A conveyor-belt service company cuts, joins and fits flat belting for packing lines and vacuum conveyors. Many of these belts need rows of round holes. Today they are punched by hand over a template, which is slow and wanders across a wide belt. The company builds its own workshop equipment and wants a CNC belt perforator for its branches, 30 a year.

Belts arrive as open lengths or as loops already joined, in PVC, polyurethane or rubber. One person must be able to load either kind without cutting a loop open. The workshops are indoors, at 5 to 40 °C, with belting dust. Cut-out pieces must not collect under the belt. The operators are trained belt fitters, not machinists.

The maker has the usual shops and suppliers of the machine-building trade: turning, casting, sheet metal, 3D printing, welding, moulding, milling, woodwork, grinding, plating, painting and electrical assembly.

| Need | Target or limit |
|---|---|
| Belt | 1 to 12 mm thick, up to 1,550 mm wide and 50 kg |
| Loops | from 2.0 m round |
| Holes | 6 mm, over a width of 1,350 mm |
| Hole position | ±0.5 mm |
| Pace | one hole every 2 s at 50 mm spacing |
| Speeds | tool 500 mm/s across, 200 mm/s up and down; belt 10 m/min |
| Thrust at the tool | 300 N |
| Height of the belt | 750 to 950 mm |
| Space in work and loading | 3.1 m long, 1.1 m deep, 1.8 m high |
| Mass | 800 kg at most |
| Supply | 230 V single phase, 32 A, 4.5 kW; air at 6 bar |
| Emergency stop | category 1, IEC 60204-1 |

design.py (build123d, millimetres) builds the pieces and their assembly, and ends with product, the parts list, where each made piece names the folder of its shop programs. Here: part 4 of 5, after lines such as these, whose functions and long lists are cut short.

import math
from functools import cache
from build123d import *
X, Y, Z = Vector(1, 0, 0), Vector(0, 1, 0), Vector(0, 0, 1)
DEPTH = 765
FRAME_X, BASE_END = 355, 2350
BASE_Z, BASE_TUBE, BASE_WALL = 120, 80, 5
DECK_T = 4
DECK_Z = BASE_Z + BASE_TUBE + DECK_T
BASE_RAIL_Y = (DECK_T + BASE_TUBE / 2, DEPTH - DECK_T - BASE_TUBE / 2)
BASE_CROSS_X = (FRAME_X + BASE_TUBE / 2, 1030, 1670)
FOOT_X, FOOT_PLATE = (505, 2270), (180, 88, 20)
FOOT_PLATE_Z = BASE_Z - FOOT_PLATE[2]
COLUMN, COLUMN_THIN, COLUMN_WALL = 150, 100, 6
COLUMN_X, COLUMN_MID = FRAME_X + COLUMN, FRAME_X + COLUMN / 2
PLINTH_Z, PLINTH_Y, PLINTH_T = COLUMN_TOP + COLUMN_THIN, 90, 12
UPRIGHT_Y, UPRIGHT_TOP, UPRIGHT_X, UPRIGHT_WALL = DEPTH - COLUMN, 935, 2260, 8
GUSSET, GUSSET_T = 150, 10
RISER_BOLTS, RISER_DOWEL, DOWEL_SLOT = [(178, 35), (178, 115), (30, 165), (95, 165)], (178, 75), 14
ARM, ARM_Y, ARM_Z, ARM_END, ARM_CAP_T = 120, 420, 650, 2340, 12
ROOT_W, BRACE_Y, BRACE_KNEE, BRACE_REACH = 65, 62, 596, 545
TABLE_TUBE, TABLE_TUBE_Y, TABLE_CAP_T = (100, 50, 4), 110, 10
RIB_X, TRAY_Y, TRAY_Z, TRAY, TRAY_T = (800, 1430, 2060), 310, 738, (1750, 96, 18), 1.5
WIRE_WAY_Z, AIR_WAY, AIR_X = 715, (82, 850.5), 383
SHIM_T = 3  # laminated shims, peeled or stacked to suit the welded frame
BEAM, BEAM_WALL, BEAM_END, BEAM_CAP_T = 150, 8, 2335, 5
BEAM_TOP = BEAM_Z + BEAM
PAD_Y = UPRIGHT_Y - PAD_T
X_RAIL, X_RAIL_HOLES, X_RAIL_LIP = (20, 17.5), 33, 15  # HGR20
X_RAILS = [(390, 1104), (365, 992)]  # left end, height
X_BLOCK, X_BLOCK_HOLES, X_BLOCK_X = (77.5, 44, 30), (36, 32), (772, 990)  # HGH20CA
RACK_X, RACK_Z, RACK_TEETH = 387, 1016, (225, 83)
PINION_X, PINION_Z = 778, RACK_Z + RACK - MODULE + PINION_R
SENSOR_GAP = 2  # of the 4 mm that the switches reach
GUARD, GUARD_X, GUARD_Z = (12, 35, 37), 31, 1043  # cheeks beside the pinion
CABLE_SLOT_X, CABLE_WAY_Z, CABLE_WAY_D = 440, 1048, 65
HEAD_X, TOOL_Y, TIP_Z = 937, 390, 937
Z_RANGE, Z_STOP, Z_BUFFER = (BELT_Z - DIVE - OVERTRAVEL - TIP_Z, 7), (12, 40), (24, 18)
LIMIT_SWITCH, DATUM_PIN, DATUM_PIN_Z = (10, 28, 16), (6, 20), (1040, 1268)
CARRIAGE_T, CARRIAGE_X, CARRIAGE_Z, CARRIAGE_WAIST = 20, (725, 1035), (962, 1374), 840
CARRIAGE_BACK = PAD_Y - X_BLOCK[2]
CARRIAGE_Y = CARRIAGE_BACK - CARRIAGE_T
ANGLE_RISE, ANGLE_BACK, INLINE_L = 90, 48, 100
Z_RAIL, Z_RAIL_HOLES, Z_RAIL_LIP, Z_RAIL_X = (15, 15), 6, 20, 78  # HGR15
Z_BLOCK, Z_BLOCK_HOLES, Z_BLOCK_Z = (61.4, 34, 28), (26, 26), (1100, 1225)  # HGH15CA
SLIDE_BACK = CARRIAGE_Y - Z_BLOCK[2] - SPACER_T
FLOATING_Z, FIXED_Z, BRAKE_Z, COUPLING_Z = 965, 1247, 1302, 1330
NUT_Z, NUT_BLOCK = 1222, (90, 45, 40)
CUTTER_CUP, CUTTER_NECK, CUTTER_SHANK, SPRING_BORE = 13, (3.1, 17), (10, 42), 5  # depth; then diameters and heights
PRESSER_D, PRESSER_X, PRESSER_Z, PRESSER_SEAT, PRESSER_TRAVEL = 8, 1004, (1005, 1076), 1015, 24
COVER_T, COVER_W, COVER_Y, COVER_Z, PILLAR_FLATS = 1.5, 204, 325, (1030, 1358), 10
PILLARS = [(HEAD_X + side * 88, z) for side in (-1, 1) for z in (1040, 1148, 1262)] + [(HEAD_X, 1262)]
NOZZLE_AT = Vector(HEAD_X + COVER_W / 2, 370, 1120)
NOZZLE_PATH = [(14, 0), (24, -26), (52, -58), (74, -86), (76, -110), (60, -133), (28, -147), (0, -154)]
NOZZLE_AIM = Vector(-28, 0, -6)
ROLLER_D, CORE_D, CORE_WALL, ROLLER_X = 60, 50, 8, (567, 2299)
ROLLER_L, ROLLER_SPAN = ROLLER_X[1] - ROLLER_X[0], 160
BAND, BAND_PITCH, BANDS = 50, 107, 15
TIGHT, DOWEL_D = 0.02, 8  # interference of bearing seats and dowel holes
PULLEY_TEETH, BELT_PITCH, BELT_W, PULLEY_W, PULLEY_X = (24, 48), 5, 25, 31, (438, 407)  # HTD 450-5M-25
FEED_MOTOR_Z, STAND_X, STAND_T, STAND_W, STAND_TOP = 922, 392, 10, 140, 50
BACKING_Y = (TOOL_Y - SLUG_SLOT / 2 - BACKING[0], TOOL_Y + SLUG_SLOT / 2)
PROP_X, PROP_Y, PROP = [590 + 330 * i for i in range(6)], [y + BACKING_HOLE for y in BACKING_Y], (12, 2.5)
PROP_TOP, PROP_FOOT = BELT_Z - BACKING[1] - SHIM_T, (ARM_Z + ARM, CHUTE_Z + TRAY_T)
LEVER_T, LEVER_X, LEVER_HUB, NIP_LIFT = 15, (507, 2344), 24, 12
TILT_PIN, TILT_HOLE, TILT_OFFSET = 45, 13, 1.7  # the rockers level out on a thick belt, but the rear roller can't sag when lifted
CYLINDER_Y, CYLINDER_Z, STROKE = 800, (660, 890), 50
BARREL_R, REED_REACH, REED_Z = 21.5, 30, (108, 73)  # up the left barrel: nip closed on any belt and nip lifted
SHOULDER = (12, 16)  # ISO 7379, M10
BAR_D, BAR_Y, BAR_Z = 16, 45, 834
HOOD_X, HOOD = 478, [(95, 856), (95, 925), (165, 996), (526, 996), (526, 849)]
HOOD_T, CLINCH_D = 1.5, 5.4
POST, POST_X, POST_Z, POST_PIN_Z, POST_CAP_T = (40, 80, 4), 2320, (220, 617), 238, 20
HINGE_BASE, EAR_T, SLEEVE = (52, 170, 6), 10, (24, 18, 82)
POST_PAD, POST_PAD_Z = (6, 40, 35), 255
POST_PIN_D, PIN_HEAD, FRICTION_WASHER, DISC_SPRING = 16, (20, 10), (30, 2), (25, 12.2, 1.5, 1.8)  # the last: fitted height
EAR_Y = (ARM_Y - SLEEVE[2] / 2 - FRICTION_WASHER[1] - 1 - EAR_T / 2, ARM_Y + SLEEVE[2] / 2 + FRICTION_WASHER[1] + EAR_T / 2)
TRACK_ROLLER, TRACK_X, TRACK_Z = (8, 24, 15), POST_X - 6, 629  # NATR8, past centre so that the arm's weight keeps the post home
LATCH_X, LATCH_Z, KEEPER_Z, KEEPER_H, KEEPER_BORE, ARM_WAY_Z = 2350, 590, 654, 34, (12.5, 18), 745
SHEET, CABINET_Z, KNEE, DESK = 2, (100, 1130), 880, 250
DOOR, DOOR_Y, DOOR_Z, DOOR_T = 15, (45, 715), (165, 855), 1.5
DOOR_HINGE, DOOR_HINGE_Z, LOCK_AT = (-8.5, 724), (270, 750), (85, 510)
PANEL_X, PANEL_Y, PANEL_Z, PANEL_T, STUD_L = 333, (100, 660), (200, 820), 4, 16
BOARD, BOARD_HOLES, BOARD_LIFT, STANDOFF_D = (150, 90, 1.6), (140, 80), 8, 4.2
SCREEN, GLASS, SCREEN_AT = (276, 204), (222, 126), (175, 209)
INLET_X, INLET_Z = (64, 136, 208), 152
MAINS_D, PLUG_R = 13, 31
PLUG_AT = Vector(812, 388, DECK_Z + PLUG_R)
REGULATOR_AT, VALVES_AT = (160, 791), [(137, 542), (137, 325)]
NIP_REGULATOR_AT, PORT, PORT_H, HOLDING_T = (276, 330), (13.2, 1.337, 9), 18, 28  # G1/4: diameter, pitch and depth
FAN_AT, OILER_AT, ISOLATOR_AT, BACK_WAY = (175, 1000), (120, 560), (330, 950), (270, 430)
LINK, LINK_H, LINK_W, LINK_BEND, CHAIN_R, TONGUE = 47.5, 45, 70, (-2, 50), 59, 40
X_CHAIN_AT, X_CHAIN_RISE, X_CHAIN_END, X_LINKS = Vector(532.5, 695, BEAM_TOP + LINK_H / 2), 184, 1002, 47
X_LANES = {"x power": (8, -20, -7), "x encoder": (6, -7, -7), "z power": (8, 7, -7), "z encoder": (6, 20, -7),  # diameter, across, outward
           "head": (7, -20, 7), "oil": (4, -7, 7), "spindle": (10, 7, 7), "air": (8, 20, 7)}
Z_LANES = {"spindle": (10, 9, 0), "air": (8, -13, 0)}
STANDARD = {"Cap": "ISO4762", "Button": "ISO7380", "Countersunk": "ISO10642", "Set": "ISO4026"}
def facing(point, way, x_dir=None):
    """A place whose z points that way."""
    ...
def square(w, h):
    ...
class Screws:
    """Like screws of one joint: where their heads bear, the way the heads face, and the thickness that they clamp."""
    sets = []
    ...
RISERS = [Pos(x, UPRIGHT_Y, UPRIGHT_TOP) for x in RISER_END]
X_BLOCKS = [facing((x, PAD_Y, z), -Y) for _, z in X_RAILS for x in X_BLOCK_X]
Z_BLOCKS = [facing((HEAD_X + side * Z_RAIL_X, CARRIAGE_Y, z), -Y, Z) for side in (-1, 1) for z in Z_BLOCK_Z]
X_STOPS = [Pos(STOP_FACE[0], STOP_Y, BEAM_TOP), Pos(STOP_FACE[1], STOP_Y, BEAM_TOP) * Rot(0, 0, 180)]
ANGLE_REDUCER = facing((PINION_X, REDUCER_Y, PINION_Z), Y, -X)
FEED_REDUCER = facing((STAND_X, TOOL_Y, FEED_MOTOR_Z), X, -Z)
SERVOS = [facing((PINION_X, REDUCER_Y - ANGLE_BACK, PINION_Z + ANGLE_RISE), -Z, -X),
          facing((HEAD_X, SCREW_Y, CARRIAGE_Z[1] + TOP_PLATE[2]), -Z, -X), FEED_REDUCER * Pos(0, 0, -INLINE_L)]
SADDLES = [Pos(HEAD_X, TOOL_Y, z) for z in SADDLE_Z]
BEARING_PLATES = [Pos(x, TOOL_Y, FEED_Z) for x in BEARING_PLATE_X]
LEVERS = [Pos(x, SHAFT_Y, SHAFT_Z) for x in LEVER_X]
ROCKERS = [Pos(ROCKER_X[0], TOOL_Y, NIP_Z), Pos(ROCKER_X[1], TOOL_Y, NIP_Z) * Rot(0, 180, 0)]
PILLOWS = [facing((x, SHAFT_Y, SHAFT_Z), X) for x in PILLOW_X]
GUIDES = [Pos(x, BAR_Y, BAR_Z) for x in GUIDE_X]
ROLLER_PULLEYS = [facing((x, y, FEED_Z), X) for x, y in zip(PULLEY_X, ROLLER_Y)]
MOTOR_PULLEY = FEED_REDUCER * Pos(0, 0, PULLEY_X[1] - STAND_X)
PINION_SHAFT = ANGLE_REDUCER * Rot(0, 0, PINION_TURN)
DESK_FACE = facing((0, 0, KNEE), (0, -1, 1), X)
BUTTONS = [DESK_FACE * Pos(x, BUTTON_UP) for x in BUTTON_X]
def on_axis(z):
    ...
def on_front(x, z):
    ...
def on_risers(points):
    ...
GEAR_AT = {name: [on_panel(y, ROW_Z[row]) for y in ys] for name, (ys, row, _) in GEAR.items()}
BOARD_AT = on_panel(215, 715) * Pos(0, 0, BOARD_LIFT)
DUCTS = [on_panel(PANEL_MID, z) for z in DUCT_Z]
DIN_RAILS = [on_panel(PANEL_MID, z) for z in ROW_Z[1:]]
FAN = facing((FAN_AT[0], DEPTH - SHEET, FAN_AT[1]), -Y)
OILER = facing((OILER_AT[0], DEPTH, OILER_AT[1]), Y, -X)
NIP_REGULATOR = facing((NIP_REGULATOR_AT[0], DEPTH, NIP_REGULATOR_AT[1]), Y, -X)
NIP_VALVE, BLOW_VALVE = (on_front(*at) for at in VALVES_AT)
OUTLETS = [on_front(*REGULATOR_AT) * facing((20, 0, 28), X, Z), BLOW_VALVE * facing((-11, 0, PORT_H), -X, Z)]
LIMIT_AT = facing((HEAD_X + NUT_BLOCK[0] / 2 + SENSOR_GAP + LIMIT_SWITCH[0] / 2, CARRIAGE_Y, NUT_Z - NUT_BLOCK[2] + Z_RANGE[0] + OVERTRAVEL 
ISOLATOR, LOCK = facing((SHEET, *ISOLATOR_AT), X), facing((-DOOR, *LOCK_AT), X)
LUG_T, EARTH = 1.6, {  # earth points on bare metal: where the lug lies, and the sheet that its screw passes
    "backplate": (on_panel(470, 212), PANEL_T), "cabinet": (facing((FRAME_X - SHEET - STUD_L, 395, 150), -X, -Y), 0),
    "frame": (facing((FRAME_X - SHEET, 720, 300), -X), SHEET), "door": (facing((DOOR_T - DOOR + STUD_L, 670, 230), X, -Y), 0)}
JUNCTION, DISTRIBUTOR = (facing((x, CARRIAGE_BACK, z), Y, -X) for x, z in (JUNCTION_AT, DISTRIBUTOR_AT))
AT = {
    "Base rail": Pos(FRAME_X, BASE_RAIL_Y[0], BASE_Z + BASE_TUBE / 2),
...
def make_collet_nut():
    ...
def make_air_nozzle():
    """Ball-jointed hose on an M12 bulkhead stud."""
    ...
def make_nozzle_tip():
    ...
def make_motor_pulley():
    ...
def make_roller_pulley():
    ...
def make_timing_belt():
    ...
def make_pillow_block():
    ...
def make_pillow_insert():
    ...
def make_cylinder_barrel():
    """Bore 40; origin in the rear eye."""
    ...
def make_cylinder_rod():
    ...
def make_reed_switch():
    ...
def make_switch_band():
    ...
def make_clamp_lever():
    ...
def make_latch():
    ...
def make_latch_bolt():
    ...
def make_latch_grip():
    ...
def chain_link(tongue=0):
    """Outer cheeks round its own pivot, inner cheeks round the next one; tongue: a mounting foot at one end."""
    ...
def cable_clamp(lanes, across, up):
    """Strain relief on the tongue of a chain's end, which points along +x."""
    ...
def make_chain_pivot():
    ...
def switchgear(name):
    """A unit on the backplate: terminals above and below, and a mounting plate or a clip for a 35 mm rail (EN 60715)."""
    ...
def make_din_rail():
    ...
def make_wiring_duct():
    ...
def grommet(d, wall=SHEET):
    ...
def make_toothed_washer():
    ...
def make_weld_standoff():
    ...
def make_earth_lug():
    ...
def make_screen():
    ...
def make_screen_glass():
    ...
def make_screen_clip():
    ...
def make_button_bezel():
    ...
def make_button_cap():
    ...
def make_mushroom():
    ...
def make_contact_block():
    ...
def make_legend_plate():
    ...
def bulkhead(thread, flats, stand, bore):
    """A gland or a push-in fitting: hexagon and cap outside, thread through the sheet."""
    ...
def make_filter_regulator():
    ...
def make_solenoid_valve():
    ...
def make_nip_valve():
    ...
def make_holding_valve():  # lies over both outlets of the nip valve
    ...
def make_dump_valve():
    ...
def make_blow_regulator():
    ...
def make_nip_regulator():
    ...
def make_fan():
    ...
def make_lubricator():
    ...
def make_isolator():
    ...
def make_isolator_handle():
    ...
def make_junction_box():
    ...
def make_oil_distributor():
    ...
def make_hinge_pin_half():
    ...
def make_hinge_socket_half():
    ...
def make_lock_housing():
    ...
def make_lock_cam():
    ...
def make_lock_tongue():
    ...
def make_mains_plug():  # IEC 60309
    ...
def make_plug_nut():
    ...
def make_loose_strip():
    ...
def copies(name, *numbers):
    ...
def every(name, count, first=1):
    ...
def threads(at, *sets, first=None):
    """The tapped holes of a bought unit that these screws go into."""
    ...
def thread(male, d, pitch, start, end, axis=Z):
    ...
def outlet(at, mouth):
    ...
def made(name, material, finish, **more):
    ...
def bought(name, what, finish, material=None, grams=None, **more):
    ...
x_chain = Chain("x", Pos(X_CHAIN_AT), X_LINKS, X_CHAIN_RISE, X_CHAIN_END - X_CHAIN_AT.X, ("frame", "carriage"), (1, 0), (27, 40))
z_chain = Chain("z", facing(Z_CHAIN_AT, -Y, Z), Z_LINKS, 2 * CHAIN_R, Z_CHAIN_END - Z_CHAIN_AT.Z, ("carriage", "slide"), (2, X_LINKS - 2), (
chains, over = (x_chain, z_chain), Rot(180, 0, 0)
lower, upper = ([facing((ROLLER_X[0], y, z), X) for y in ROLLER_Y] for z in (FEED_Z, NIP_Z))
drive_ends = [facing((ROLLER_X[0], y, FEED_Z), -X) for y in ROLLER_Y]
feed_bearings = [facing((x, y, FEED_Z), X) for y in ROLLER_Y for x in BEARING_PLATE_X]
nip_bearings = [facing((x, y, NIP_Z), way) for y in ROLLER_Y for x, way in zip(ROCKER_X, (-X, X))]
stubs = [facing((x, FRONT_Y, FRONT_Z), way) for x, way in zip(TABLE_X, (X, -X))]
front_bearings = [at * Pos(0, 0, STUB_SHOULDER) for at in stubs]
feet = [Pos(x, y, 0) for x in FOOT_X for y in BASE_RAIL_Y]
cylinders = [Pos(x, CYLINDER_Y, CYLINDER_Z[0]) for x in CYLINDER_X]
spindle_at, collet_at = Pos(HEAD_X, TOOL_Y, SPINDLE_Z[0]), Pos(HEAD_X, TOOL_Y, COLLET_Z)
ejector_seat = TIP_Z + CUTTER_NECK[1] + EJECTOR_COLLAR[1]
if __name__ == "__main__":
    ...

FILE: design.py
    pin_at = facing((POST_X, ARM_Y - SLEEVE[2] / 2 - FRICTION_WASHER[1], POST_PIN_Z), Y)
    sleeve_at = facing((POST_X, ARM_Y - SLEEVE[2] / 2, POST_PIN_Z), Y)
    track_at = facing((TRACK_X, ARM_Y, TRACK_Z), Y)
    screen_at = DESK_FACE * Pos(*SCREEN_AT)
    inlets = [facing((x, 0, INLET_Z), -Y) for x in INLET_X]
    door_hinges = [Pos(*DOOR_HINGE, z) for z in DOOR_HINGE_Z]
    nozzle_end = NOZZLE_AT + Vector(NOZZLE_PATH[-1][0], 0, NOZZLE_PATH[-1][1])
    many = lambda piece, places: [place * piece for place in places]

    assembly = Compound(children=[
        *many(make_base_rail(), [AT["Base rail"], Pos(0, BASE_RAIL_Y[1] - BASE_RAIL_Y[0]) * AT["Base rail"]]),  # Base rail
        *many(make_base_cross(), [Pos(x, DECK_T + BASE_TUBE, BASE_Z + BASE_TUBE / 2) for x in BASE_CROSS_X]),  # Base cross
        AT["Base end"] * make_base_end(),  # Base end-1
        AT["Deck"] * make_deck(),  # Deck-1
        *many(make_left_foot_plate(), [Pos(FRAME_X, y, FOOT_PLATE_Z) for y in BASE_RAIL_Y]),  # Left foot plate
        *many(make_right_foot_plate(), [Pos(BASE_END - FOOT_PLATE[0], y, FOOT_PLATE_Z) for y in BASE_RAIL_Y]),  # Right foot plate
        *many(make_levelling_foot(), feet),  # Levelling foot
        *many(nut(16, 24, 8), [at * Pos(0, 0, FOOT_PLATE_Z - 8) for at in feet]),  # Foot nut
        AT["Front column"] * make_front_column(),  # Front column-1
        AT["Middle column"] * make_middle_column(),  # Middle column-1
        AT["Column head"] * make_column_head(),  # Column head-1
        AT["Column cap"] * make_column_cap(),  # Column cap-1
        AT["Left upright"] * make_left_upright(),  # Left upright-1
        AT["Right upright"] * make_right_upright(),  # Right upright-1
        RISERS[0] * make_upright_cap(),  # Upright cap-1
        RISERS[1] * make_right_upright_cap(),  # Right upright cap-1
        *many(make_gusset(), [Pos(COLUMN_X, DEPTH - COLUMN / 2, DECK_Z), Pos(UPRIGHT_X - COLUMN / 2, DEPTH - COLUMN / 2, DECK_Z) * Rot(0, 0, 180), Pos(UPRIGHT_X + 5, UPRIGHT_Y, DECK_Z) * Rot(0, 0, -90)]),  # Gusset
        Pos(COLUMN_X, BRACE_Y, DECK_Z) * make_table_brace(),  # Table brace-1
        *many(make_arm_brace(), [Pos(COLUMN_X, ARM_Y + side * 42 - GUSSET_T / 2, DECK_Z) for side in (-1, 1)]),  # Arm brace
        AT["Arm"] * make_arm(),  # Arm-1
        AT["Arm cap"] * make_arm_cap(),  # Arm cap-1
        AT["Post stop"] * make_post_stop(),  # Post stop-1
        *many(make_post_shim(), [AT["Post stop"] * Pos(0, 0, k) for k in range(SHIM_T)]),  # Post shim
        facing((ARM_END - ARM_CAP_T, ARM_Y, ARM_WAY_Z), X) * grommet(14, ARM_CAP_T),  # Arm grommet-1
        AT["Bearing lug"] * make_bearing_lug(),  # Bearing lug-1
        AT["Backing tube"] * make_backing_tube(),  # Backing tube-1
        AT["Table tube"] * make_table_tube(),  # Table tube-1
        AT["Table tube cap"] * make_table_tube_cap(),  # Table tube cap-1
        *many(make_rib(), [Pos(x, TABLE_TUBE_Y + TABLE_TUBE[0] / 2, TRAY_Z) for x in RIB_X]),  # Rib
        *many(make_plinth_end(), [Pos(FRAME_X, y, PLINTH_Z) for y in (PLINTH_Y, HOOD[-1][0] - PLINTH_T / 2)]),  # Plinth end
        AT["Plinth side"] * make_plinth_side(),  # Plinth side-1
        AT["Motor stand"] * make_motor_stand(),  # Motor stand-1
        AT["Jack bar"] * make_jack_bar(),  # Jack bar-1
        AT["Motor plate"] * make_motor_plate(),  # Motor plate-1
        *many(washer(8.4, 16, WASHER_T), [at * over for at in PLATE_SCREWS.places]),  # Washer M8
        *many(make_cylinder_lug(), [Pos(x - SHOULDER[1], CYLINDER_Y, CYLINDER_Z[0]) for x in LEVER_X]),  # Cylinder lug
        AT["Beam"] * make_beam(),  # Beam-1
        Pos(CABLE_SLOT_X, X_CHAIN_AT.Y, BEAM_TOP - BEAM_WALL) * grommet(CABLE_WAY_D, BEAM_WALL),  # Beam grommet-1
        Pos(BEAM_END - BEAM_CAP_T - FRAME_X, 0) * AT["Beam"] * make_beam_cap(),  # Beam cap-1
        AT["Left beam foot"] * make_left_beam_foot(),  # Left beam foot-1
        AT["Right beam foot"] * make_right_beam_foot(),  # Right beam foot-1
        *many(dowel(DOWEL_D, 30), [Pos(p) * Pos(0, 0, 2) for p in on_risers([RISER_DOWEL])]),  # Beam dowel
        AT["Upper pad"] * make_upper_pad(),  # Upper pad-1
        AT["Lower pad"] * make_lower_pad(),  # Lower pad-1
        *many(guide_rail(X_RAIL, X_RAIL_HOLES, X_RAIL_LIP, X_RAIL_SCREWS), [facing((x, PAD_Y, z), -Y) for x, z in X_RAILS]),  # X rail
        *many(guide_block(X_RAIL, X_BLOCK, X_BLOCKS[0], X_BLOCK_SCREWS), X_BLOCKS),  # X block
        AT["Long rack"] * rack(AT["Long rack"], RACK_TEETH[0]),  # Long rack-1
        AT["Short rack"] * rack(AT["Short rack"], RACK_TEETH[1]),  # Short rack-1
        *many(make_x_stop(), X_STOPS),  # X stop
        *many(make_buffer(), BUFFERS),  # Buffer
        AT["Carriage plate"] * make_carriage_plate(),  # Carriage plate-1
        AT["Stop dog"] * make_stop_dog(),  # Stop dog-1
        *many(dowel(*Z_STOP), Z_STOPS),  # Z stop pin
        *many(washer(Z_STOP[0] - 0.4, *Z_BUFFER), [at * Pos(0, 0, CARRIAGE_T) for at in Z_STOPS[:2]]),  # Z buffer
        *many(dowel(*DATUM_PIN), DATUM_PINS + [at * Pos(0, 0, -DATUM_PIN[1] / 2) for at in TOP_PINS]),  # Datum pin
        LIMIT_AT * make_limit_switch(),  # Limit switch-1
        *many(make_pinion_guard(), [Pos(PINION_X + side * GUARD_X, CARRIAGE_BACK, GUARD_Z) for side in (-1, 1)]),  # Pinion guard
        *many(make_proximity_switch(), SENSORS),  # Proximity switch
        *many(nut(12, 18, 6), [at * Pos(0, 0, z) for at, z in zip(SENSORS, (29, 29, 23, KEEPER_H - KEEPER_BORE[1] + SENSOR_GAP))]),  # Switch nut
        AT["Reducer plate"] * make_reducer_plate(),  # Reducer plate-1
        ANGLE_REDUCER * make_angle_reducer(),  # X reducer-1
        PINION_SHAFT * reducer_output(65),  # X reducer output-1
        SERVOS[0] * reducer_input(ANGLE_RISE - 13.5),  # X reducer input-1
        PINION_SHAFT * make_pinion(),  # Pinion-1
        *many(make_servo_motor(), SERVOS),  # Servo motor
        *many(make_servo_encoder(), SERVOS),  # Servo encoder
        *many(make_servo_rotor(), SERVOS),  # Servo rotor
        AT["Top plate"] * make_top_plate(),  # Top plate-1
        *many(guide_rail(Z_RAIL, Z_RAIL_HOLES, Z_RAIL_LIP, Z_RAIL_SCREWS), [facing((HEAD_X + side * Z_RAIL_X, CARRIAGE_Y, CARRIAGE_Z[0]), -Y, Z) for side in (-1, 1)]),  # Z rail

        *many(guide_block(Z_RAIL, Z_BLOCK, Z_BLOCKS[0], Z_BLOCK_SCREWS), Z_BLOCKS),  # Z block
        on_axis(FLOATING_Z) * make_ball_screw(),  # Ball screw-1
        on_axis(NUT_Z) * make_ball_nut(),  # Ball nut-1
        on_axis(FIXED_Z) * screw_support(FIXED_Z, 25, FIXED_SCREWS),  # Fixed support-1
        on_axis(FIXED_Z) * pipe(19, 3.5, 25),  # Fixed support rings-1
        on_axis(FIXED_Z + 25) * nut(12, 16, 14),  # Screw locknut-1
        on_axis(FLOATING_Z) * screw_support(FLOATING_Z, 20, FLOATING_SCREWS),  # Floating support-1
        on_axis(FLOATING_Z + 12) * pipe(19, 4.5, 8),  # Floating support ring-1
        AT["Brake bracket"] * make_brake_bracket(),  # Brake bracket-1
        on_axis(BRAKE_Z) * make_brake(),  # Brake-1
        on_axis(BRAKE_Z) * make_brake_hub(),  # Brake hub-1
        on_axis(COUPLING_Z) * Rot(0, 0, 180) * make_coupling(),  # Coupling-1
        AT["Nut block"] * make_nut_block(),  # Nut block-1
        *many(make_block_spacer(), [Pos(HEAD_X + side * Z_RAIL_X, SLIDE_BACK, sum(Z_BLOCK_Z) / 2) for side in (-1, 1)]),  # Block spacer
        AT["Slide plate"] * make_slide_plate(),  # Slide plate-1
        *many(make_spindle_saddle(), SADDLES),  # Spindle saddle
        *many(make_spindle_cap(), SADDLES),  # Spindle cap
        spindle_at * make_spindle(),  # Spindle-1
        spindle_at * make_spindle_rotor(),  # Spindle rotor-1
        collet_at * make_collet(),  # Collet-1
        collet_at * make_collet_nut(),  # Collet nut-1
        Pos(HEAD_X, TOOL_Y, TIP_Z) * make_cutter(),  # Cutter-1
        Pos(HEAD_X, TOOL_Y, TIP_Z) * make_ejector(),  # Ejector-1
        Pos(HEAD_X, TOOL_Y, TIP_Z + CUTTER_NECK[1]) * make_ejector_collar(),  # Ejector collar-1
        Pos(HEAD_X, TOOL_Y, ejector_seat) * make_ejector_spring(),  # Ejector spring-1
        AT["Presser guide"] * make_presser_guide(),  # Presser guide-1
        Pos(PRESSER_X, TOOL_Y, TIP_Z + 1) * make_presser_rod(),  # Presser rod-1
        Pos(PRESSER_X, TOOL_Y, TIP_Z) * make_presser_foot(),  # Presser foot-1
        Pos(PRESSER_X, TOOL_Y, PRESSER_SEAT + 5) * make_presser_spring(),  # Presser spring-1
        *many(make_cover_pillar(), [Pos(x, COVER_Y, z) for x, z in PILLARS]),  # Cover pillar
        AT["Head cover"] * make_head_cover(),  # Head cover-1
        Pos(NOZZLE_AT) * make_air_nozzle(),  # Air nozzle-1
        facing(nozzle_end, NOZZLE_AIM, Y) * make_nozzle_tip(),  # Nozzle tip-1
        facing(NOZZLE_AT - X * COVER_T, -X) * nut(12, 18, 6),  # Thin nut M12-1
        AT["Carriage bracket"] * make_carriage_bracket(),  # Carriage bracket-1
        AT["Slide bracket"] * make_slide_bracket(),  # Slide bracket-1
        JUNCTION * make_junction_box(),  # Junction box-1
        DISTRIBUTOR * make_oil_distributor(),  # Oil distributor-1
        *many(chain_link(-1), [x_chain.places[0], z_chain.places[0] * over]),  # Chain start
        *many(chain_link(), [at for chain in chains for at in chain.places[1:-1]]),  # Chain link
        *many(chain_link(1), [chain.places[-1] * over for chain in chains]),  # Chain end
        *many(make_chain_pivot(), [at * Rot(turn, 0, 0) for chain in chains for at in chain.places[1:] for turn in (90, -90)]),  # Chain pivot
        x_chain.places[0] * Rot(0, 0, 180) * cable_clamp(X_LANES, -1, 1),  # Beam cable clamp-1
        x_chain.places[-1] * over * Pos(LINK, 0) * cable_clamp(X_LANES, -1, -1),  # Shelf cable clamp-1
        z_chain.places[0] * over * Rot(0, 0, 180) * cable_clamp(Z_LANES, 1, -1),  # Carriage cable clamp-1
        z_chain.places[-1] * over * Pos(LINK, 0) * cable_clamp(Z_LANES, -1, -1),  # Slide cable clamp-1
        *many(make_lock_nut(), [at * Pos(0, 0, -s.grip) * over for s in CHAIN_SCREWS[1:] for at in s.places]),  # Lock nut M5
        *many(make_feed_tube(), lower),  # Feed tube
        *many(make_roller_tube(), upper),  # Roller tube
        *many(make_roller_cover(), lower),  # Roller cover
        *many(make_band(), [at * Pos(0, 0, BAND_PITCH * i) for at in upper for i in range(BANDS)]),  # Band
        *many(make_end_band(), [at * Pos(0, 0, BAND_PITCH * BANDS) for at in upper]),  # End band
        *many(make_drive_journal(), drive_ends),  # Drive journal
        *many(make_tail_journal(), [at * Pos(0, 0, ROLLER_L) for at in lower]),  # Tail journal
        *many(make_nip_journal(), [at * end for at in upper for end in (over, Pos(0, 0, ROLLER_L))]),  # Nip journal
        *many(make_bearing_plate(), BEARING_PLATES),  # Bearing plate
        *many(outer_ring("6005"), feed_bearings),  # Feed bearing
        *many(inner_ring("6005"), feed_bearings),  # Feed bearing ring
        *many(make_key(), [at * Pos(0, 0, PULLEY_W / 2) for at in ROLLER_PULLEYS]),  # Key
        *many(make_roller_pulley(), ROLLER_PULLEYS),  # Roller pulley
        MOTOR_PULLEY * make_motor_pulley(),  # Motor pulley-1
        *many(make_timing_belt(), [Pos(x + PULLEY_W / 2, TOOL_Y, FEED_MOTOR_Z) * Rot(0, 0, turn) for x, turn in zip(PULLEY_X, (0, 180))]),  # Timing belt
        FEED_REDUCER * make_feed_reducer(),  # Feed reducer-1
        FEED_REDUCER * reducer_output(50),  # Feed reducer output-1
        SERVOS[2] * reducer_input(49.5),  # Feed reducer input-1
        AT["Drive hood"] * make_drive_hood(),  # Drive hood-1
        AT["Hood side"] * make_hood_side(),  # Hood side-1
        *many(make_backing_strip(), [Pos(0, y - BACKING_Y[0]) * AT["Backing strip"] for y in BACKING_Y]),  # Backing strip
        *many(make_backing_pillar(), [Pos(x, PROP_Y[0], PROP_FOOT[0]) for x in PROP_X]),  # Backing pillar
        *many(make_backing_spacer(), [Pos(x, PROP_Y[1], PROP_FOOT[1]) for x in PROP_X]),  # Backing spacer
        *many(washer(6.4, PROP[0], SHIM_T), [Pos(x, y, PROP_TOP) for y in PROP_Y for x in PROP_X]),  # Backing shim
        *many(washer(8.4, 18, SHIM_T), [at * Pos(0, 0, -s.grip) for s in (BEARING_PLATE_SCREWS[1], RIGHT_SIDE_SCREWS) for at in s.places]),  # Plate shim
        AT["Slug chute"] * make_slug_chute(),  # Slug chute-1
        Pos(sum(ROLLER_X) / 2 - TRAY[0] / 2, TRAY_Y, TRAY_Z) * make_slug_tray(),  # Slug tray-1
        *many(make_pillow_block(), PILLOWS),  # Pillow block
        *many(make_pillow_insert(), PILLOWS),  # Pillow insert
        AT["Nip shaft"] * make_nip_shaft(),  # Nip shaft-1
        *many(make_nip_lever(), LEVERS),  # Nip lever
        *many(dowel(DOWEL_D, 50), LEVER_PINS),  # Lever pin
        *many(make_rocker(), ROCKERS),  # Rocker
        *many(dowel(DOWEL_D, 30), [at * facing((-2, TILT_PIN, 0), -X) for at in ROCKERS]),  # Tilt pin
        *many(outer_ring("6003"), nip_bearings),  # Nip bearing
        *many(inner_ring("6003"), nip_bearings),  # Nip bearing ring
        *many(make_shoulder_screw(), SHOULDER_SCREWS),  # Shoulder screw
        *many(make_cylinder_barrel(), cylinders),  # Cylinder barrel
        *many(make_cylinder_rod(), cylinders),  # Cylinder rod
        *many(make_reed_switch(), [cylinders[0] * Pos(0, 0, z) for z in REED_Z]),  # Reed switch
        *many(make_switch_band(), [cylinders[0] * Pos(0, 0, z) for z in REED_Z]),  # Switch band
        AT["Table"] * make_table(),  # Table-1
        AT["Left side plate"] * make_left_side_plate(),  # Left side plate-1
        AT["Right side plate"] * make_right_side_plate(),  # Right side plate-1
        stubs[0] * Pos(0, 0, STUB_SHOULDER + CUP_LIP) * make_front_roller(),  # Front roller-1
        *many(make_roller_cup(), front_bearings),  # Roller cup
        *many(outer_ring("6002"), front_bearings),  # Front bearing
        *many(inner_ring("6002"), front_bearings),  # Front bearing ring
        *many(make_roller_stub(), stubs),  # Roller stub
        AT["Guide bar"] * make_guide_bar(),  # Guide bar-1
        *many(make_guide_block(), GUIDES),  # Guide block
        *many(make_guide_blade(), GUIDES),  # Guide blade
        *many(make_clamp_lever(), [at * Pos(0, 0, BAR_D / 2) * Rot(0, 0, turn) for at, turn in zip(GUIDES, (60, 20))]),  # Clamp lever
        AT["Hinge base"] * make_hinge_base(),  # Hinge base-1
        Pos(POST_X, EAR_Y[0], POST_PIN_Z) * make_front_hinge_ear(),  # Front hinge ear-1
        Pos(POST_X, EAR_Y[1], POST_PIN_Z) * make_hinge_ear(),  # Hinge ear-1
        AT["Post"] * make_post(),  # Post-1
        Pos(POST_X, ARM_Y, POST_Z[1]) * make_post_cap(),  # Post cap-1
        Pos(POST_X + POST[0] / 2, ARM_Y, POST_PAD_Z) * make_post_pad(),  # Post pad-1
        sleeve_at * make_post_sleeve(),  # Post sleeve-1
        *many(pipe(SLEEVE[1], 1, 15), [sleeve_at, sleeve_at * Pos(0, 0, SLEEVE[2] - 15)]),  # Post bush
        pin_at * make_post_pin(),  # Post pin-1
        *many(washer(POST_PIN_D + 0.2, *FRICTION_WASHER), [pin_at, sleeve_at * Pos(0, 0, SLEEVE[2])]),  # Friction washer
        pin_at * Pos(0, 0, PIN_GRIP) * make_disc_spring(),  # Disc spring-1
        pin_at * Pos(0, 0, PIN_GRIP + DISC_SPRING[3]) * make_post_nut(),  # Post nut-1
        track_at * Pos(0, 0, -TRACK_ROLLER[2] / 2) * make_track_roller(),  # Track roller-1
        track_at * Pos(0, 0, -TRACK_ROLLER[2] / 2) * washer(TRACK_ROLLER[0], 15, TRACK_ROLLER[2]),  # Track roller ring-1
        track_at * Pos(0, 0, -30) * dowel(TRACK_ROLLER[0], 60),  # Track roller pin-1
        AT["Latch"] * make_latch(),  # Latch-1
        AT["Latch"] * make_latch_bolt(),  # Latch bolt-1
        AT["Latch"] * make_latch_grip(),  # Latch grip-1
        AT["Keeper"] * make_keeper(),  # Keeper-1
        AT["Cabinet front"] * make_cabinet_front(),  # Cabinet front-1
        AT["Cabinet left wall"] * make_cabinet_left_wall(),  # Cabinet left wall-1
        AT["Cabinet right wall"] * make_cabinet_right_wall(),  # Cabinet right wall-1
        AT["Cabinet back"] * make_cabinet_back(),  # Cabinet back-1
        AT["Cabinet front"] * make_cabinet_floor(),  # Cabinet floor-1
        AT["Door"] * make_door(),  # Door-1
        *many(make_hinge_pin_half(), door_hinges),  # Door hinge pin
        *many(make_hinge_socket_half(), door_hinges),  # Door hinge socket
        LOCK * make_lock_housing(),  # Lock housing-1
        LOCK * Pos(0, 0, DOOR_T) * nut(19, 22, 4),  # Lock nut-1
        LOCK * make_lock_cam(),  # Lock cam-1
        LOCK * make_lock_tongue(),  # Lock tongue-1
        *many(make_weld_standoff(), [at * Pos(0, 0, -PANEL_T) * over for at in PANEL_SCREWS.places] + [EARTH[name][0] * over for name in ("cabinet", "door")]),  # Weld standoff
        *many(make_clinch_nut(), [at * Pos(0, 0, -HOOD_T - SHEET) * over for at in HOOD_TOP_SCREWS.places]),  # Clinch nut
        AT["Backplate"] * make_backplate(),  # Backplate-1
        *many(make_din_rail(), DIN_RAILS),  # DIN rail
        *many(make_wiring_duct(), DUCTS),  # Wiring duct
        *many(switchgear("Servo drive"), GEAR_AT["Servo drive"]),  # Servo drive
        *many(switchgear("Inverter"), GEAR_AT["Inverter"]),  # Inverter
        *many(switchgear("Power supply"), GEAR_AT["Power supply"]),  # Power supply
        *many(switchgear("Motion controller"), GEAR_AT["Motion controller"]),  # Motion controller
        *many(switchgear("Safety relay"), GEAR_AT["Safety relay"]),  # Safety relay
        *many(switchgear("Breaker"), GEAR_AT["Breaker"]),  # Breaker
        *many(switchgear("Branch breakers"), GEAR_AT["Branch breakers"]),  # Branch breakers
        *many(switchgear("Line filter"), GEAR_AT["Line filter"]),  # Line filter
        *many(switchgear("Terminal strip"), GEAR_AT["Terminal strip"]),  # Terminal strip
        *many(switchgear("Contactor"), GEAR_AT["Contactor"]),  # Contactor
        *many(make_earth_lug(), [at for at, _ in EARTH.values()]),  # Earth lug
        *many(make_toothed_washer(), [at for at, _ in EARTH.values()]),  # Toothed washer
        EARTH["backplate"][0] * Pos(0, 0, -PANEL_T) * over * nut(6, 10, 5.2),  # Earth nut-1
        facing((FRAME_X - SHEET, *AIR_WAY), X) * grommet(14),  # Tube grommet-1
        facing((FRAME_X - SHEET, X_CHAIN_AT.Y, CABLE_WAY_Z), X) * grommet(CABLE_WAY_D),  # Wall grommet-1
        facing((FRAME_X - SHEET, ARM_Y, WIRE_WAY_Z), X) * grommet(20),  # Small grommet-1
        facing((BACK_WAY[0], DEPTH - SHEET, BACK_WAY[1]), Y) * grommet(40),  # Large grommet-1
        *many(pipe(STANDOFF_D, 0.6, BOARD_LIFT + PANEL_T), [BOARD_AT * Pos(u, v, -BOARD_LIFT - PANEL_T) for u, v in square(*BOARD_HOLES)]),  # Board standoff
        BOARD_AT * make_interface_board(),  # Interface board-1
        screen_at * make_screen(),  # Screen-1
        screen_at * make_screen_glass(),  # Screen glass-1
        *many(make_screen_clip(), [screen_at * Pos(u, v) * Rot(0, 0, 180 * (v < 0)) for u, v in square(160, SCREEN[1] - 17)]),  # Screen clip
        *many(make_button_bezel(), BUTTONS),  # Button bezel
        *many(make_button_cap(), [BUTTONS[0], BUTTONS[2]]),  # Green button
        BUTTONS[3] * make_button_cap(),  # Red button-1
        BUTTONS[1] * make_mushroom(),  # Emergency stop-1
        *many(make_contact_block(), BUTTONS),  # Contact block
        *many(make_legend_plate(), [BUTTONS[0], *BUTTONS[2:]]),  # Legend plate
        BUTTONS[1] * pipe(60, 18.85, 1),  # Stop disc-1
        inlets[0] * bulkhead(20, 27, 24, MAINS_D),  # Cable gland-1
        inlets[0] * Pos(0, 0, -SHEET - 10) * nut(20, 30, 10),  # Gland nut-1
        *many(bulkhead(16, 19, 14, 8), inlets[1:]),  # Air fitting
        *many(nut(16, 24, 8), [at * Pos(0, 0, -SHEET - 8) for at in inlets[1:]]),  # Fitting nut
        on_front(*REGULATOR_AT) * make_filter_regulator(),  # Filter regulator-1
        OUTLETS[0] * make_dump_valve(),  # Dump valve-1
        NIP_VALVE * make_nip_valve(),  # Nip valve-1
        NIP_VALVE * make_holding_valve(),  # Holding valve-1
        NIP_REGULATOR * make_nip_regulator(),  # Nip regulator-1
        BLOW_VALVE * make_solenoid_valve(),  # Solenoid valve-1
        OUTLETS[1] * make_blow_regulator(),  # Blow regulator-1
        FAN * make_fan(),  # Fan-1
        OILER * make_lubricator(),  # Lubricator-1
        ISOLATOR * make_isolator(),  # Isolator-1
        ISOLATOR * make_isolator_handle(),  # Isolator handle-1
        facing(PLUG_AT, X) * make_mains_plug(),  # Mains plug-1
        facing(PLUG_AT, X) * make_plug_nut(),  # Plug nut-1
        Pos(2102, 590, DECK_Z) * pipe(126, 25, 500),  # Film roll-1
        *many(make_loose_strip(), [Pos(580, 466 + 5 * i, DECK_Z + 14 * i) for i in range(2)]),  # Loose strip
        *screws("Button screw M3x6"),  # Button screw M3x6
        *screws("Button screw M3x8"),  # Button screw M3x8
        *screws("Button screw M4x6"),  # Button screw M4x6
        *screws("Button screw M4x8"),  # Button screw M4x8
        *screws("Button screw M4x10"),  # Button screw M4x10
        *screws("Button screw M4x12"),  # Button screw M4x12
        *screws("Button screw M5x8"),  # Button screw M5x8
        *screws("Button screw M5x10"),  # Button screw M5x10
        *screws("Button screw M5x12"),  # Button screw M5x12
        *screws("Button screw M5x16"),  # Button screw M5x16
        *screws("Button screw M6x12"),  # Button screw M6x12
        *screws("Button screw M8x20"),  # Button screw M8x20
        *screws("Cap screw M3x25"),  # Cap screw M3x25
        *screws("Cap screw M3x30"),  # Cap screw M3x30
        *screws("Cap screw M4x16"),  # Cap screw M4x16
        *screws("Cap screw M4x20"),  # Cap screw M4x20
        *screws("Cap screw M4x25"),  # Cap screw M4x25
        *screws("Cap screw M4x35"),  # Cap screw M4x35
        *screws("Cap screw M5x16"),  # Cap screw M5x16
        *screws("Cap screw M5x20"),  # Cap screw M5x20
        *screws("Cap screw M5x25"),  # Cap screw M5x25
        *screws("Cap screw M5x30"),  # Cap screw M5x30
        *screws("Cap screw M6x12"),  # Cap screw M6x12
        *screws("Cap screw M6x16"),  # Cap screw M6x16
        *screws("Cap screw M6x20"),  # Cap screw M6x20
        *screws("Cap screw M6x25"),  # Cap screw M6x25
        *screws("Cap screw M6x30"),  # Cap screw M6x30
        *screws("Cap screw M6x35"),  # Cap screw M6x35
        *screws("Cap screw M6x40"),  # Cap screw M6x40
        *screws("Cap screw M6x45"),  # Cap screw M6x45
        *screws("Cap screw M6x75"),  # Cap screw M6x75
        *screws("Cap screw M8x20"),  # Cap screw M8x20
        *screws("Cap screw M8x25"),  # Cap screw M8x25
        *screws("Cap screw M8x30"),  # Cap screw M8x30
        *screws("Cap screw M8x35"),  # Cap screw M8x35
        *screws("Cap screw M10x35"),  # Cap screw M10x35
        *screws("Countersunk screw M5x16"),  # Countersunk screw M5x16
        *screws("Set screw M3x4"),  # Set screw M3x4
        *screws("Set screw M4x6"),  # Set screw M4x6
        *screws("Set screw M5x5"),  # Set screw M5x5
        *screws("Set screw M6x6"),  # Set screw M6x6
        *screws("Set screw M6x10"),  # Set screw M6x10
        *screws("Set screw M6x20"),  # Set screw M6x20
        *screws("Set screw M12x12"),  # Set screw M12x12
    ])

    S235, DC01, AL, STEEL = "mild steel S235", "steel DC01", "aluminium 6061-T6", "steel"
    GREY, BLUE, ZINC, BLACK, ALU = "#dddcd8 paint", "#1f6cb8 paint", "zinc steel", "black plastic", "aluminium"
    SERVO_NAME = "AC servo motor 80 frame 230 V 750 W 2.39 N m 3000 rpm with 17-bit encoder"
    CHAIN_NAME, RACK_NAME, BUTTON_NAME = "cable chain 25 x 57, pitch 47.5", "rack and pinion set, module 2, 20 teeth", "22 mm pushbutton head"
    # Both reducers are ordered with the output that is drawn: pilot 50, shaft 20 x 60.
    ANGLE_NAME, INLINE_NAME = "right-angle planetary reducer 80, 5:1, with clamp hub", "planetary reducer 80, 10:1, with clamp hub"
    SPINDLE_NAME, SCREEN_NAME = "air-cooled permanent-magnet spindle motor 80 mm 230 V 1.5 kW 2.4 N m 6000 rpm ER20", "touch screen 10.1 inch 24 V 8 W"
    LATCH_NAME, CYLINDER_NAME, LOCK_NAME = "spring-loaded bolt latch 10 mm", "air cylinder 40 x 50, double acting, magnetic piston, with eyes", "quarter-turn cam lock 19 mm for a double-bit key"
    PLUG_NAME, TRACK_NAME = "mains plug IEC 60309 230 V 32 A", "track roller bearing NATR8-PP, 8 x 24 x 15"
    painted = ["Base rail", "Base cross", "Base end", "Deck", "Left foot plate", "Right foot plate", "Front column", "Middle column", "Column head", "Left upright", "Right upright",
               "Upright cap", "Right upright cap", "Gusset", "Table brace", "Arm brace", "Arm", "Arm cap", "Bearing lug", "Backing tube", "Table tube", "Table tube cap", "Rib", "Plinth end",
               "Plinth side", "Motor stand", "Jack bar", "Cylinder lug", "Beam", "Beam cap", "Left beam foot", "Right beam foot", "Upper pad", "Lower pad"]
    plated = ["Left side plate", "Right side plate", "Bearing plate", "Rocker", "Hinge base", "Hinge ear", "Front hinge ear", "Keeper", "X stop", "Motor plate", "Backing pillar", "Backing spacer"]
    anodised = ["Carriage plate", "Reducer plate", "Stop dog", "Top plate", "Brake bracket", "Nut block", "Block spacer", "Slide plate", "Spindle saddle", "Spindle cap", "Presser guide", "Guide block", "Pinion guard", "Backing strip"]
    pieces = [
        *(made(name, S235, GREY) for name in painted), *(made(name, S235, ZINC) for name in plated), *(made(name, AL, ALU) for name in anodised),
        *(made(name, DC01, GREY) for name in ("Cabinet front", "Cabinet left wall", "Cabinet right wall", "Cabinet back", "Cabinet floor", "Door")),
        *(made(name, DC01, BLUE) for name in ("Head cover", "Drive hood", "Hood side")),
        *(made(name, "galvanised steel DX51D", ZINC) for name in ("Column cap", "Backplate", "Slug tray", "Slug chute", "Post shim", "Front roller")),
        *(made(name, S235, "black paint") for name in ("Carriage bracket", "Slide bracket")),
        made("Nip lever", S235, "blackened steel"), *(made(name, S235, BLUE) for name in ("Post", "Post cap", "Post sleeve", "Post pad")), made("Post stop", "steel C45", ZINC),
        made("Roller tube", S235, "chrome"), made("Nip journal", "structural steel S355", "chrome"),
        made("Feed tube", S235, STEEL), *(made(name, "structural steel S355", STEEL) for name in ("Drive journal", "Tail journal")),
        *(made(name, "free-cutting steel 11SMnPb30", ZINC) for name in ("Roller cup", "Roller stub", "Cover pillar")),
        made("Post pin", "free-cutting steel 11SMnPb30", ZINC, threads=thread(True, 12, 1.75, *(PIN_GRIP + z for z in PIN_THREAD[1:]))),
        *(made(name, "TPU", "#1666b0 rubber") for name in ("Roller cover", "Band", "End band")),
        made("Nip shaft", "steel C45", "chrome"), made("Guide bar", "steel C45", "chrome"),
        made("Table", "aluminium 6063-T6", ALU), made("Guide blade", AL, "#4a5258 paint"),
        made("Cutter", "tool steel O1", "blackened steel"), *(made(name, "stainless steel 303", "stainless steel") for name in ("Ejector", "Ejector collar")),
        *(made(name, "spring steel", STEEL) for name in ("Presser spring", "Ejector spring")),
        made("Presser rod", "stainless steel 303", "stainless steel", threads=thread(True, 6, 1, 0, 7)),
        made("Presser foot", "free-cutting steel 11SMnPb30", "blackened steel", threads=thread(False, 6, 1, 0, 10)), made("Interface board", "FR4", "green plastic"),

        *(bought(s.piece, f"{STANDARD[s.kind]} {s.piece.split()[-1]}", ZINC) for s in Screws.sets),
        bought("Foot nut", "ISO4035 M16", ZINC), bought("Switch nut", "ISO4035 M12x1", ZINC), bought("Thin nut M12", "ISO4035 M12", ZINC), bought("Gland nut", "ISO4035 M20x1.5", ZINC),
        bought("Fitting nut", "ISO4035 M16x1", ZINC), bought("Post nut", "ISO7040 M12", ZINC), bought("Washer M8", "ISO7089 M8", ZINC),
        bought("Datum pin", "ISO2338 6x20", STEEL), bought("Track roller pin", "ISO2338 8x60", STEEL),
        bought("Track roller", TRACK_NAME, STEEL, STEEL, 27), bought("Track roller ring", TRACK_NAME, STEEL, STEEL, 14),
        bought("Disc spring", "disc spring DIN 2093 A 25, 25 x 12.2 x 1.5", "blackened steel", "spring steel", 4.4), bought("Friction washer", "friction washer 16 x 30 x 2", "#4a4038 plastic", "phenolic laminate", 1.5),
        bought("Backing shim", "laminated shim washer 6.4 x 12 x 3, in layers of 0.05", "stainless steel", STEEL, 2), bought("Plate shim", "laminated shim washer 8.4 x 18 x 3, in layers of 0.05", "stainless steel", STEEL, 4.7),
        bought("Z buffer", "polyurethane buffer ring 24 x 18 for a pin of 12, 90 Shore A", "#b8322a rubber", "TPU", 7),
        bought("Limit switch", "inductive proximity switch 28 x 16 x 10, side sensing, 4 mm on all metals, PNP, 24 V", BLACK, "PA6", 12),
        bought("Reed switch", "wide-range reed switch 24 V for round cylinders, 14 mm operating range", BLACK, "PA6", 4), bought("Switch band", "band clamp for a switch on a 40 cylinder", "stainless steel", STEEL, 3.5, flexible=True),
        bought("Beam dowel", "ISO2338 8x30", STEEL), bought("Tilt pin", "ISO2338 8x30", STEEL), bought("Lever pin", "ISO2338 8x50", STEEL), bought("Z stop pin", "ISO2338 12x40", STEEL),
        bought("Board standoff", "STANDOFF M3x12", ZINC), bought("Clinch nut", "CLINCH M4", ZINC), bought("Lock nut M5", "ISO7040 M5", ZINC),
        *(bought(name + ring, f"BEARING {size}", STEEL) for name, size in (("Feed bearing", 6005), ("Nip bearing", 6003), ("Front bearing", 6002)) for ring in ("", " ring")),
        bought("Levelling foot", "levelling foot M16, pad 76", ZINC, STEEL, 520, threads=thread(True, 16, 2, 40, 135)),
        bought("Shoulder screw", "shoulder screw ISO 7379 12 x 16 M10", "blackened steel", STEEL, 38, threads=thread(True, 10, 1.5, -SHOULDER[1], -SHOULDER[1] - 14)),
        bought("Key", "parallel key DIN 6885 A 8 x 7 x 25", STEEL, STEEL, 10), bought("Post bush", "wrapped plain bush 16 x 18 x 15", "bronze", "bronze", 6),
        bought("Weld standoff", "weld standoff M6 x 16", GREY, STEEL, 12, threads=thread(False, 6, 1, 0, STUD_L)),
        bought("Buffer", "rubber buffer 15 x 15 with M6 stud", "black rubber", "rubber", 8, threads=thread(True, 6, 1, 0, -12)),
        bought("Proximity switch", "inductive proximity switch M12 x 1, flush, 4 mm on all metals, PNP, 24 V", "chrome", "brass", 30, threads=thread(True, 12, 1, 0, 44)),
        bought("X rail", "linear guide HG20, rail and blocks", STEEL, STEEL, 4300),
        bought("X block", "linear guide HG20, rail and blocks", STEEL, STEEL, 300, threads=threads(X_BLOCKS[0], X_BLOCK_SCREWS, first=4)),
        bought("Z rail", "linear guide HG15, rail and blocks", STEEL, STEEL, 490),
        bought("Z block", "linear guide HG15, rail and blocks", STEEL, STEEL, 180, threads=threads(Z_BLOCKS[0], Z_BLOCK_SCREWS, first=4)),
        bought("Long rack", RACK_NAME, "blackened steel", STEEL, 5600), bought("Short rack", RACK_NAME, "blackened steel", STEEL, 2100),
        bought("Pinion", RACK_NAME, "blackened steel", STEEL, 200, threads=threads(PINION_SHAFT, PINION_SET)),
        bought("Servo motor", SERVO_NAME, ALU, ALU, 1600), bought("Servo encoder", SERVO_NAME, BLACK, "PA6-GF30", 150), bought("Servo rotor", SERVO_NAME, STEEL, STEEL, 650),
        bought("X reducer", ANGLE_NAME, "#454b50 paint", ALU, 3300, threads=threads(ANGLE_REDUCER, ANGLE_SCREWS, SERVO_SCREWS[0])),
        bought("X reducer output", ANGLE_NAME, STEEL, STEEL, 500), bought("X reducer input", ANGLE_NAME, STEEL, STEEL, 300),
        bought("Feed reducer", INLINE_NAME, "#454b50 paint", ALU, 1700, threads=threads(FEED_REDUCER, STAND_SCREWS, SERVO_SCREWS[2])),
        bought("Feed reducer output", INLINE_NAME, STEEL, STEEL, 450), bought("Feed reducer input", INLINE_NAME, STEEL, STEEL, 200),
        bought("Ball screw", "ball screw SFU1605 with nut", STEEL, STEEL, 480, threads=thread(True, 12, 1, FIXED_Z + 25 - FLOATING_Z, FIXED_Z + 39 - FLOATING_Z)),
        bought("Ball nut", "ball screw SFU1605 with nut", STEEL, STEEL, 190),
        bought("Fixed support", "bearing unit BK12 with two 7001 angular-contact bearings", "blackened steel", STEEL, 380),
        bought("Fixed support rings", "bearing unit BK12 with two 7001 angular-contact bearings", STEEL, STEEL, 30),
        bought("Screw locknut", "bearing locknut M12 x 1", "blackened steel", STEEL, 15, threads=thread(False, 12, 1, 0, 14)),
        bought("Floating support", "bearing unit BF12 with a 6000 bearing", "blackened steel", STEEL, 290), bought("Floating support ring", "bearing unit BF12 with a 6000 bearing", STEEL, STEEL, 10),
        bought("Brake", "spring-applied brake 24 V 6 W 0.75 N m", "blackened steel", STEEL, 220),
        bought("Brake hub", "spring-applied brake 24 V 6 W 0.75 N m", STEEL, STEEL, 25, threads=threads(on_axis(BRAKE_Z), BRAKE_SET)),
        bought("Coupling", "jaw coupling 40 x 50 with clamp hubs, 19 and 10", ALU, ALU, 130),
        bought("Spindle", SPINDLE_NAME, "stainless steel", STEEL, 2900), bought("Spindle rotor", SPINDLE_NAME, "blackened steel", STEEL, 900, threads=thread(True, 25, 1.5, NOSE + 8, -30)),
        bought("Collet", "clamp collet ER20, 10 mm", STEEL, STEEL, 35), bought("Collet nut", "collet nut ER20", "blackened steel", STEEL, 70, threads=thread(False, 25, 1.5, 6, 22)),
        bought("Air nozzle", "jointed air hose 1/4 with nozzle", "#1c2fa0 plastic", "acetal (POM)", 40, threads=thread(True, 12, 1.75, 0, -12, X)),
        bought("Nozzle tip", "jointed air hose 1/4 with nozzle", "#f59a58 plastic", "acetal (POM)", 3),
        bought("Junction box", "sensor junction box, 6 ports, 24 V", BLACK, "PA6", 70), bought("Oil distributor", "oil distributor with metering valves", "brass", "brass", 130),
        *(bought(name, CHAIN_NAME, "#26282b plastic", "PA6-GF30", 42) for name in ("Chain start", "Chain link", "Chain end")), bought("Chain pivot", CHAIN_NAME, "#e2e04a plastic", "acetal (POM)", 1),
        *(bought(f"{place} cable clamp", f"split strain-relief cable clamp with inserts for {len(lanes)} lines", BLACK, "PA6", 20)
          for place, lanes in (("Beam", X_LANES), ("Shelf", X_LANES), ("Carriage", Z_LANES), ("Slide", Z_LANES))),
        bought("Roller pulley", "timing pulley HTD 5M, 48 teeth, without flanges", ALU, ALU, 330, threads=threads(ROLLER_PULLEYS[0], PULLEY_SETS[0])),
        bought("Motor pulley", "double timing pulley HTD 5M, 24 teeth", STEEL, STEEL, 370, threads=threads(MOTOR_PULLEY, MOTOR_PULLEY_SET)),
        bought("Timing belt", "timing belt HTD 450-5M-25", "black rubber", "rubber", 45),
        bought("Pillow block", "pillow block bearing KP005", ZINC, "zinc", 170), bought("Pillow insert", "pillow block bearing KP005", STEEL, STEEL, 80, threads=threads(PILLOWS[0], PILLOW_SETS, first=1)),
        bought("Cylinder barrel", CYLINDER_NAME, ALU, ALU, 480), bought("Cylinder rod", CYLINDER_NAME, "chrome", STEEL, 260),
        bought("Clamp lever", "adjustable clamp lever M8 x 25", "black paint", "zinc", 75, threads=thread(True, 8, 1.25, 0, 25)),
        bought("Latch", LATCH_NAME, ZINC, STEEL, 170), bought("Latch bolt", LATCH_NAME, "blackened steel", STEEL, 85), bought("Latch grip", LATCH_NAME, "#c8202c plastic", "PVC", 6),
        bought("Door hinge pin", "weld-on hinge 16 x 88", GREY, STEEL, 70), bought("Door hinge socket", "weld-on hinge 16 x 88", GREY, STEEL, 55),
        bought("Lock housing", LOCK_NAME, "chrome", "zinc", 35, threads=thread(True, 19, 1, 0, 16)), bought("Lock cam", LOCK_NAME, "chrome", "zinc", 12, threads=thread(False, 5, 0.8, DOOR + SHEET + 3, DOOR + SHEET - 7)),
        bought("Lock tongue", "lock tongue 45 with square hole", ZINC, STEEL, 15),
        bought("Lock nut", "panel nut M19 x 1", ZINC, STEEL, 5, threads=thread(False, 19, 1, 0, 4)),
        bought("DIN rail", "top-hat rail 35 x 7.5", ZINC, STEEL, 180), bought("Wiring duct", "slotted wiring duct 60 x 60", "grey plastic", "PVC", 180),
        bought("Servo drive", "servo drive 230 V 750 W, 5 A rated, 16 A peak, with quick stop and safe torque off", "#3a3d42 plastic", "PC-ABS V0", 1300),
        bought("Inverter", "frequency inverter 230 V 1.5 kW 7 A, with braking resistor, safe torque off, heat sink and fan", "#55585c plastic", "PC-ABS V0", 1400),
        bought("Power supply", "power supply 230 V to 24 V 5 A", ALU, ALU, 600), bought("Motion controller", "four-axis motion controller 24 V 6 W", "#3a3d42 plastic", "PC-ABS V0", 500),
        bought("Safety relay", "two-channel safety relay 24 V with instant and delayed contacts, monitored reset", "#e8c81e plastic", "PC-ABS V0", 420), bought("Breaker", "circuit breaker, two poles, C32, 230 V", "white plastic", "PA6 V0", 230),
        bought("Branch breakers", "five circuit breakers 1P+N 230 V: C6, and 3 x C10 and C20 on a busbar", "white plastic", "PA6 V0", 600),
        bought("Line filter", "line filter 230 V 36 A", ZINC, STEEL, 400), bought("Terminal strip", "terminal blocks 6 mm2 with earth blocks, 41 A", "grey plastic", "PA6 V0", 260),
        bought("Contactor", "contactor 230 V 40 A with mirror contact, coil 24 V", "grey plastic", "PA6 V0", 380), bought("Earth lug", "earth ring terminal M6", "brass", "brass", 2),
        bought("Toothed washer", "toothed lock washer DIN 6798 A 6.4", ZINC, STEEL, 0.25), bought("Earth nut", "ISO4032 M6", ZINC),
        bought("Small grommet", "grommet for a 20 mm hole", "black rubber", "rubber", 2), bought("Large grommet", "grommet for a 40 mm hole", "black rubber", "rubber", 5),
        bought("Tube grommet", "grommet for a 14 mm hole", "black rubber", "rubber", 1), bought("Wall grommet", "grommet for a 65 mm hole", "black rubber", "rubber", 8),
        bought("Beam grommet", "grommet for a 65 mm hole in an 8 mm wall", "black rubber", "rubber", 12), bought("Arm grommet", "grommet for a 14 mm hole in a 12 mm wall", "black rubber", "rubber", 2),
        bought("Screen", SCREEN_NAME, "#4b5257 plastic", "PC-ABS V0", 850), bought("Screen glass", SCREEN_NAME, "#55688a plastic", "glass", 110),
        bought("Screen clip", "panel clamp clip for the screen", BLACK, "PA6-GF30", 6),
        bought("Button bezel", BUTTON_NAME, "chrome", "zinc", 25, threads=thread(True, 22, 1.5, 1, -18)), bought("Green button", BUTTON_NAME, "#12b07c plastic", "PC", 5),
        bought("Red button", BUTTON_NAME, "#d82444 plastic", "PC", 5), bought("Emergency stop", BUTTON_NAME, "#e62a2e plastic", "PC", 16),
        bought("Contact block", "pushbutton switch block, two contacts, 24 V 3 A", BLACK, "PA6 V0", 40, threads=thread(False, 22, 1.5, -SHEET, -20)),
        bought("Legend plate", "legend holder for 22 mm buttons", BLACK, "ABS", 2), bought("Stop disc", "emergency stop disc 60", "#f2e222 plastic", "ABS", 3),
        bought("Cable gland", "cable gland M20 for 10 to 14 mm, with strain relief", BLACK, "PA6", 12, threads=thread(True, 20, 1.5, 0, -16)),
        bought("Air fitting", "bulkhead push-in fitting 8 mm", "chrome", "brass", 35, threads=thread(True, 16, 1, 0, -16)),
        bought("Filter regulator", "filter regulator G1/4 with automatic drain and pressure switch 24 V", ALU, ALU, 320, threads=threads(on_front(*REGULATOR_AT), REGULATOR_SCREWS) + outlet(on_front(*REGULATOR_AT), OUTLETS[0])),
        bought("Solenoid valve", "solenoid valve 5/2 G1/4 24 V 3 W", ALU, ALU, 210, threads=threads(NIP_VALVE, VALVE_SCREWS, first=2) + outlet(BLOW_VALVE, OUTLETS[1])),
        bought("Nip valve", "solenoid valve 5/3 G1/4, exhaust centre, two coils 24 V 3 W", ALU, ALU, 290, threads=threads(NIP_VALVE, VALVE_SCREWS, HOLDING_SCREWS, first=2)),
        bought("Holding valve", "pilot-operated check valve plate with manual release", ALU, ALU, 100),
        bought("Dump valve", "solenoid dump valve 3/2 G1/4, normally closed, with soft start and silencer, 24 V 3 W", ALU, ALU, 220, threads=thread(True, *PORT[:2], 0, -PORT[2])),
        bought("Nip regulator", "pressure regulator G1/4, 0.2 to 2 bar, with reverse flow and gauge", ALU, ALU, 240, threads=threads(NIP_REGULATOR, NIP_REGULATOR_SCREWS)),
        bought("Blow regulator", "miniature pressure regulator G1/4, 0.2 to 2 bar", ALU, ALU, 80, threads=thread(True, *PORT[:2], 0, -PORT[2])),
        bought("Fan", "fan 120 x 25, 24 V 3 W", BLACK, "PBT-GF30 V0", 160, threads=threads(FAN, FAN_SCREWS)),
        bought("Lubricator", "automatic lubricator 1 litre, 24 V 18 W, with level switch", "#c9c6b4 plastic", "PA6", 2100, threads=threads(OILER, OILER_SCREWS)),
        bought("Isolator", "mains isolator switch, two poles, 230 V 40 A", BLACK, "PA6 V0", 180, threads=threads(ISOLATOR, ISOLATOR_SCREWS)),
        bought("Isolator handle", "lockable handle for the isolator", "#d82424 plastic", "PA6 V0", 45),
        bought("Mains plug", PLUG_NAME, "#1766c8 plastic", "PA6", 200), bought("Plug nut", PLUG_NAME, "grey plastic", "PA6", 15),
        bought("Film roll", "roll of stretch film 500 wide", "#bccbd4 plastic", "LDPE", 3500, prop=True), bought("Loose strip", "strip of white belting", "#e6f0ea plastic", "PVC", 2300, prop=True),
    ]

    def roller(n):
        """The copies of a feed roller (1, 2) or a nip roller (3, 4)."""
        if n < 3:
            return [f"{name}-{n}" for name in ("Feed tube", "Roller cover", "Drive journal", "Tail journal", "Key", "Roller pulley")] + every("Feed bearing ring", 2, 2 * n - 1)
        return [f"Roller tube-{n - 2}", f"End band-{n - 2}", *every("Band", BANDS, BANDS * (n - 3) + 1), *every("Nip journal", 2, 2 * n - 5), *every("Nip bearing ring", 2, 2 * n - 5)]

    def one(*pieces):
        return [f"{name}-1" for name in pieces]

    def servo(n):
        return [f"{name}-{n}" for name in ("Servo motor", "Servo encoder", "Servo rotor")]

    bodies = {
        "frame": one("Deck"),
        "carriage": one("Carriage plate", "Stop dog", "Reducer plate", "X reducer", "Top plate", "Fixed support", "Floating support", "Brake bracket", "Brake", "Carriage bracket", "Junction box", "Oil distributor")
        + every("X block", 4) + every("Z rail", 2) + every("Servo motor", 2) + every("Servo encoder", 2) + every("Proximity switch", 3) + every("Switch nut", 3)
        + every("Z stop pin", 3) + every("Z buffer", 2) + every("Datum pin", 8) + one("Limit switch") + every("Pinion guard", 2) + every("Lock nut M5", 4) + one("Shelf cable clamp", "Carriage cable clamp"),
        "x pinion": one("Pinion", "X reducer output"), "x rotor": one("Servo rotor", "X reducer input"),
        "z screw": one("Ball screw", "Fixed support rings", "Floating support ring", "Screw locknut", "Brake hub", "Coupling") + ["Servo rotor-2"],
        "slide": one("Slide plate", "Nut block", "Ball nut", "Spindle", "Presser guide", "Presser spring", "Head cover", "Air nozzle", "Nozzle tip", "Thin nut M12", "Slide bracket")
        + every("Z block", 4) + every("Block spacer", 2) + every("Spindle saddle", 2) + every("Spindle cap", 2) + every("Cover pillar", len(PILLARS)) + every("Lock nut M5", 2, 5) + one("Slide cable clamp"),
        "spindle": one("Spindle rotor", "Collet", "Collet nut", "Cutter", "Ejector spring"), "ejector": one("Ejector", "Ejector collar"), "presser": one("Presser rod", "Presser foot"),
        "front feed": roller(1), "rear feed": roller(2), "feed pulley": one("Motor pulley", "Feed reducer output"), "feed rotor": ["Servo rotor-3", "Feed reducer input-1"],
        "nip": one("Nip shaft") + every("Nip lever", 2) + every("Lever pin", 2) + every("Pillow insert", 2) + every("Shoulder screw", 2, 3),
        "front nip roller": roller(3), "rear nip roller": roller(4),
        "front roller": one("Front roller") + every("Roller cup", 2) + every("Front bearing", 2),
        "post": one("Post", "Post cap", "Post sleeve", "Post pad", "Track roller ring", "Track roller pin", "Latch") + every("Post bush", 2), "track roller": one("Track roller"), "latch": one("Latch bolt", "Latch grip"),
        "door": one("Door", "Lock housing", "Lock nut") + every("Door hinge socket", 2) + ["Weld standoff-6", "Earth lug-4", "Toothed washer-4"], "lock": one("Lock cam", "Lock tongue"),
    }
    for n, side in enumerate(("left", "right"), 1):
        bodies |= {f"{side} barrel": [f"Cylinder barrel-{n}"], f"{side} rod": [f"Cylinder rod-{n}"], f"{side} guide": [f"Guide block-{n}", f"Guide blade-{n}"], f"{side} clamp": [f"Clamp lever-{n}"],
                   f"{side} rocker": [f"Rocker-{n}", f"Tilt pin-{n}", f"Shoulder screw-{n}", *copies("Nip bearing", n, n + 2)]}
    bodies["left barrel"] += every("Reed switch", 2) + every("Switch band", 2)
    for s in Screws.sets:
        bodies[s.body] += s.names
    for chain in chains:
        for i, body in enumerate(chain.bodies):
            bodies.setdefault(body, []).extend(chain.copies(i))

    def joined(how, *groups):
        """Each group: a copy, then those that it is joined to."""
        return [[other, group[0], how] for group in groups for other in group[1:]]
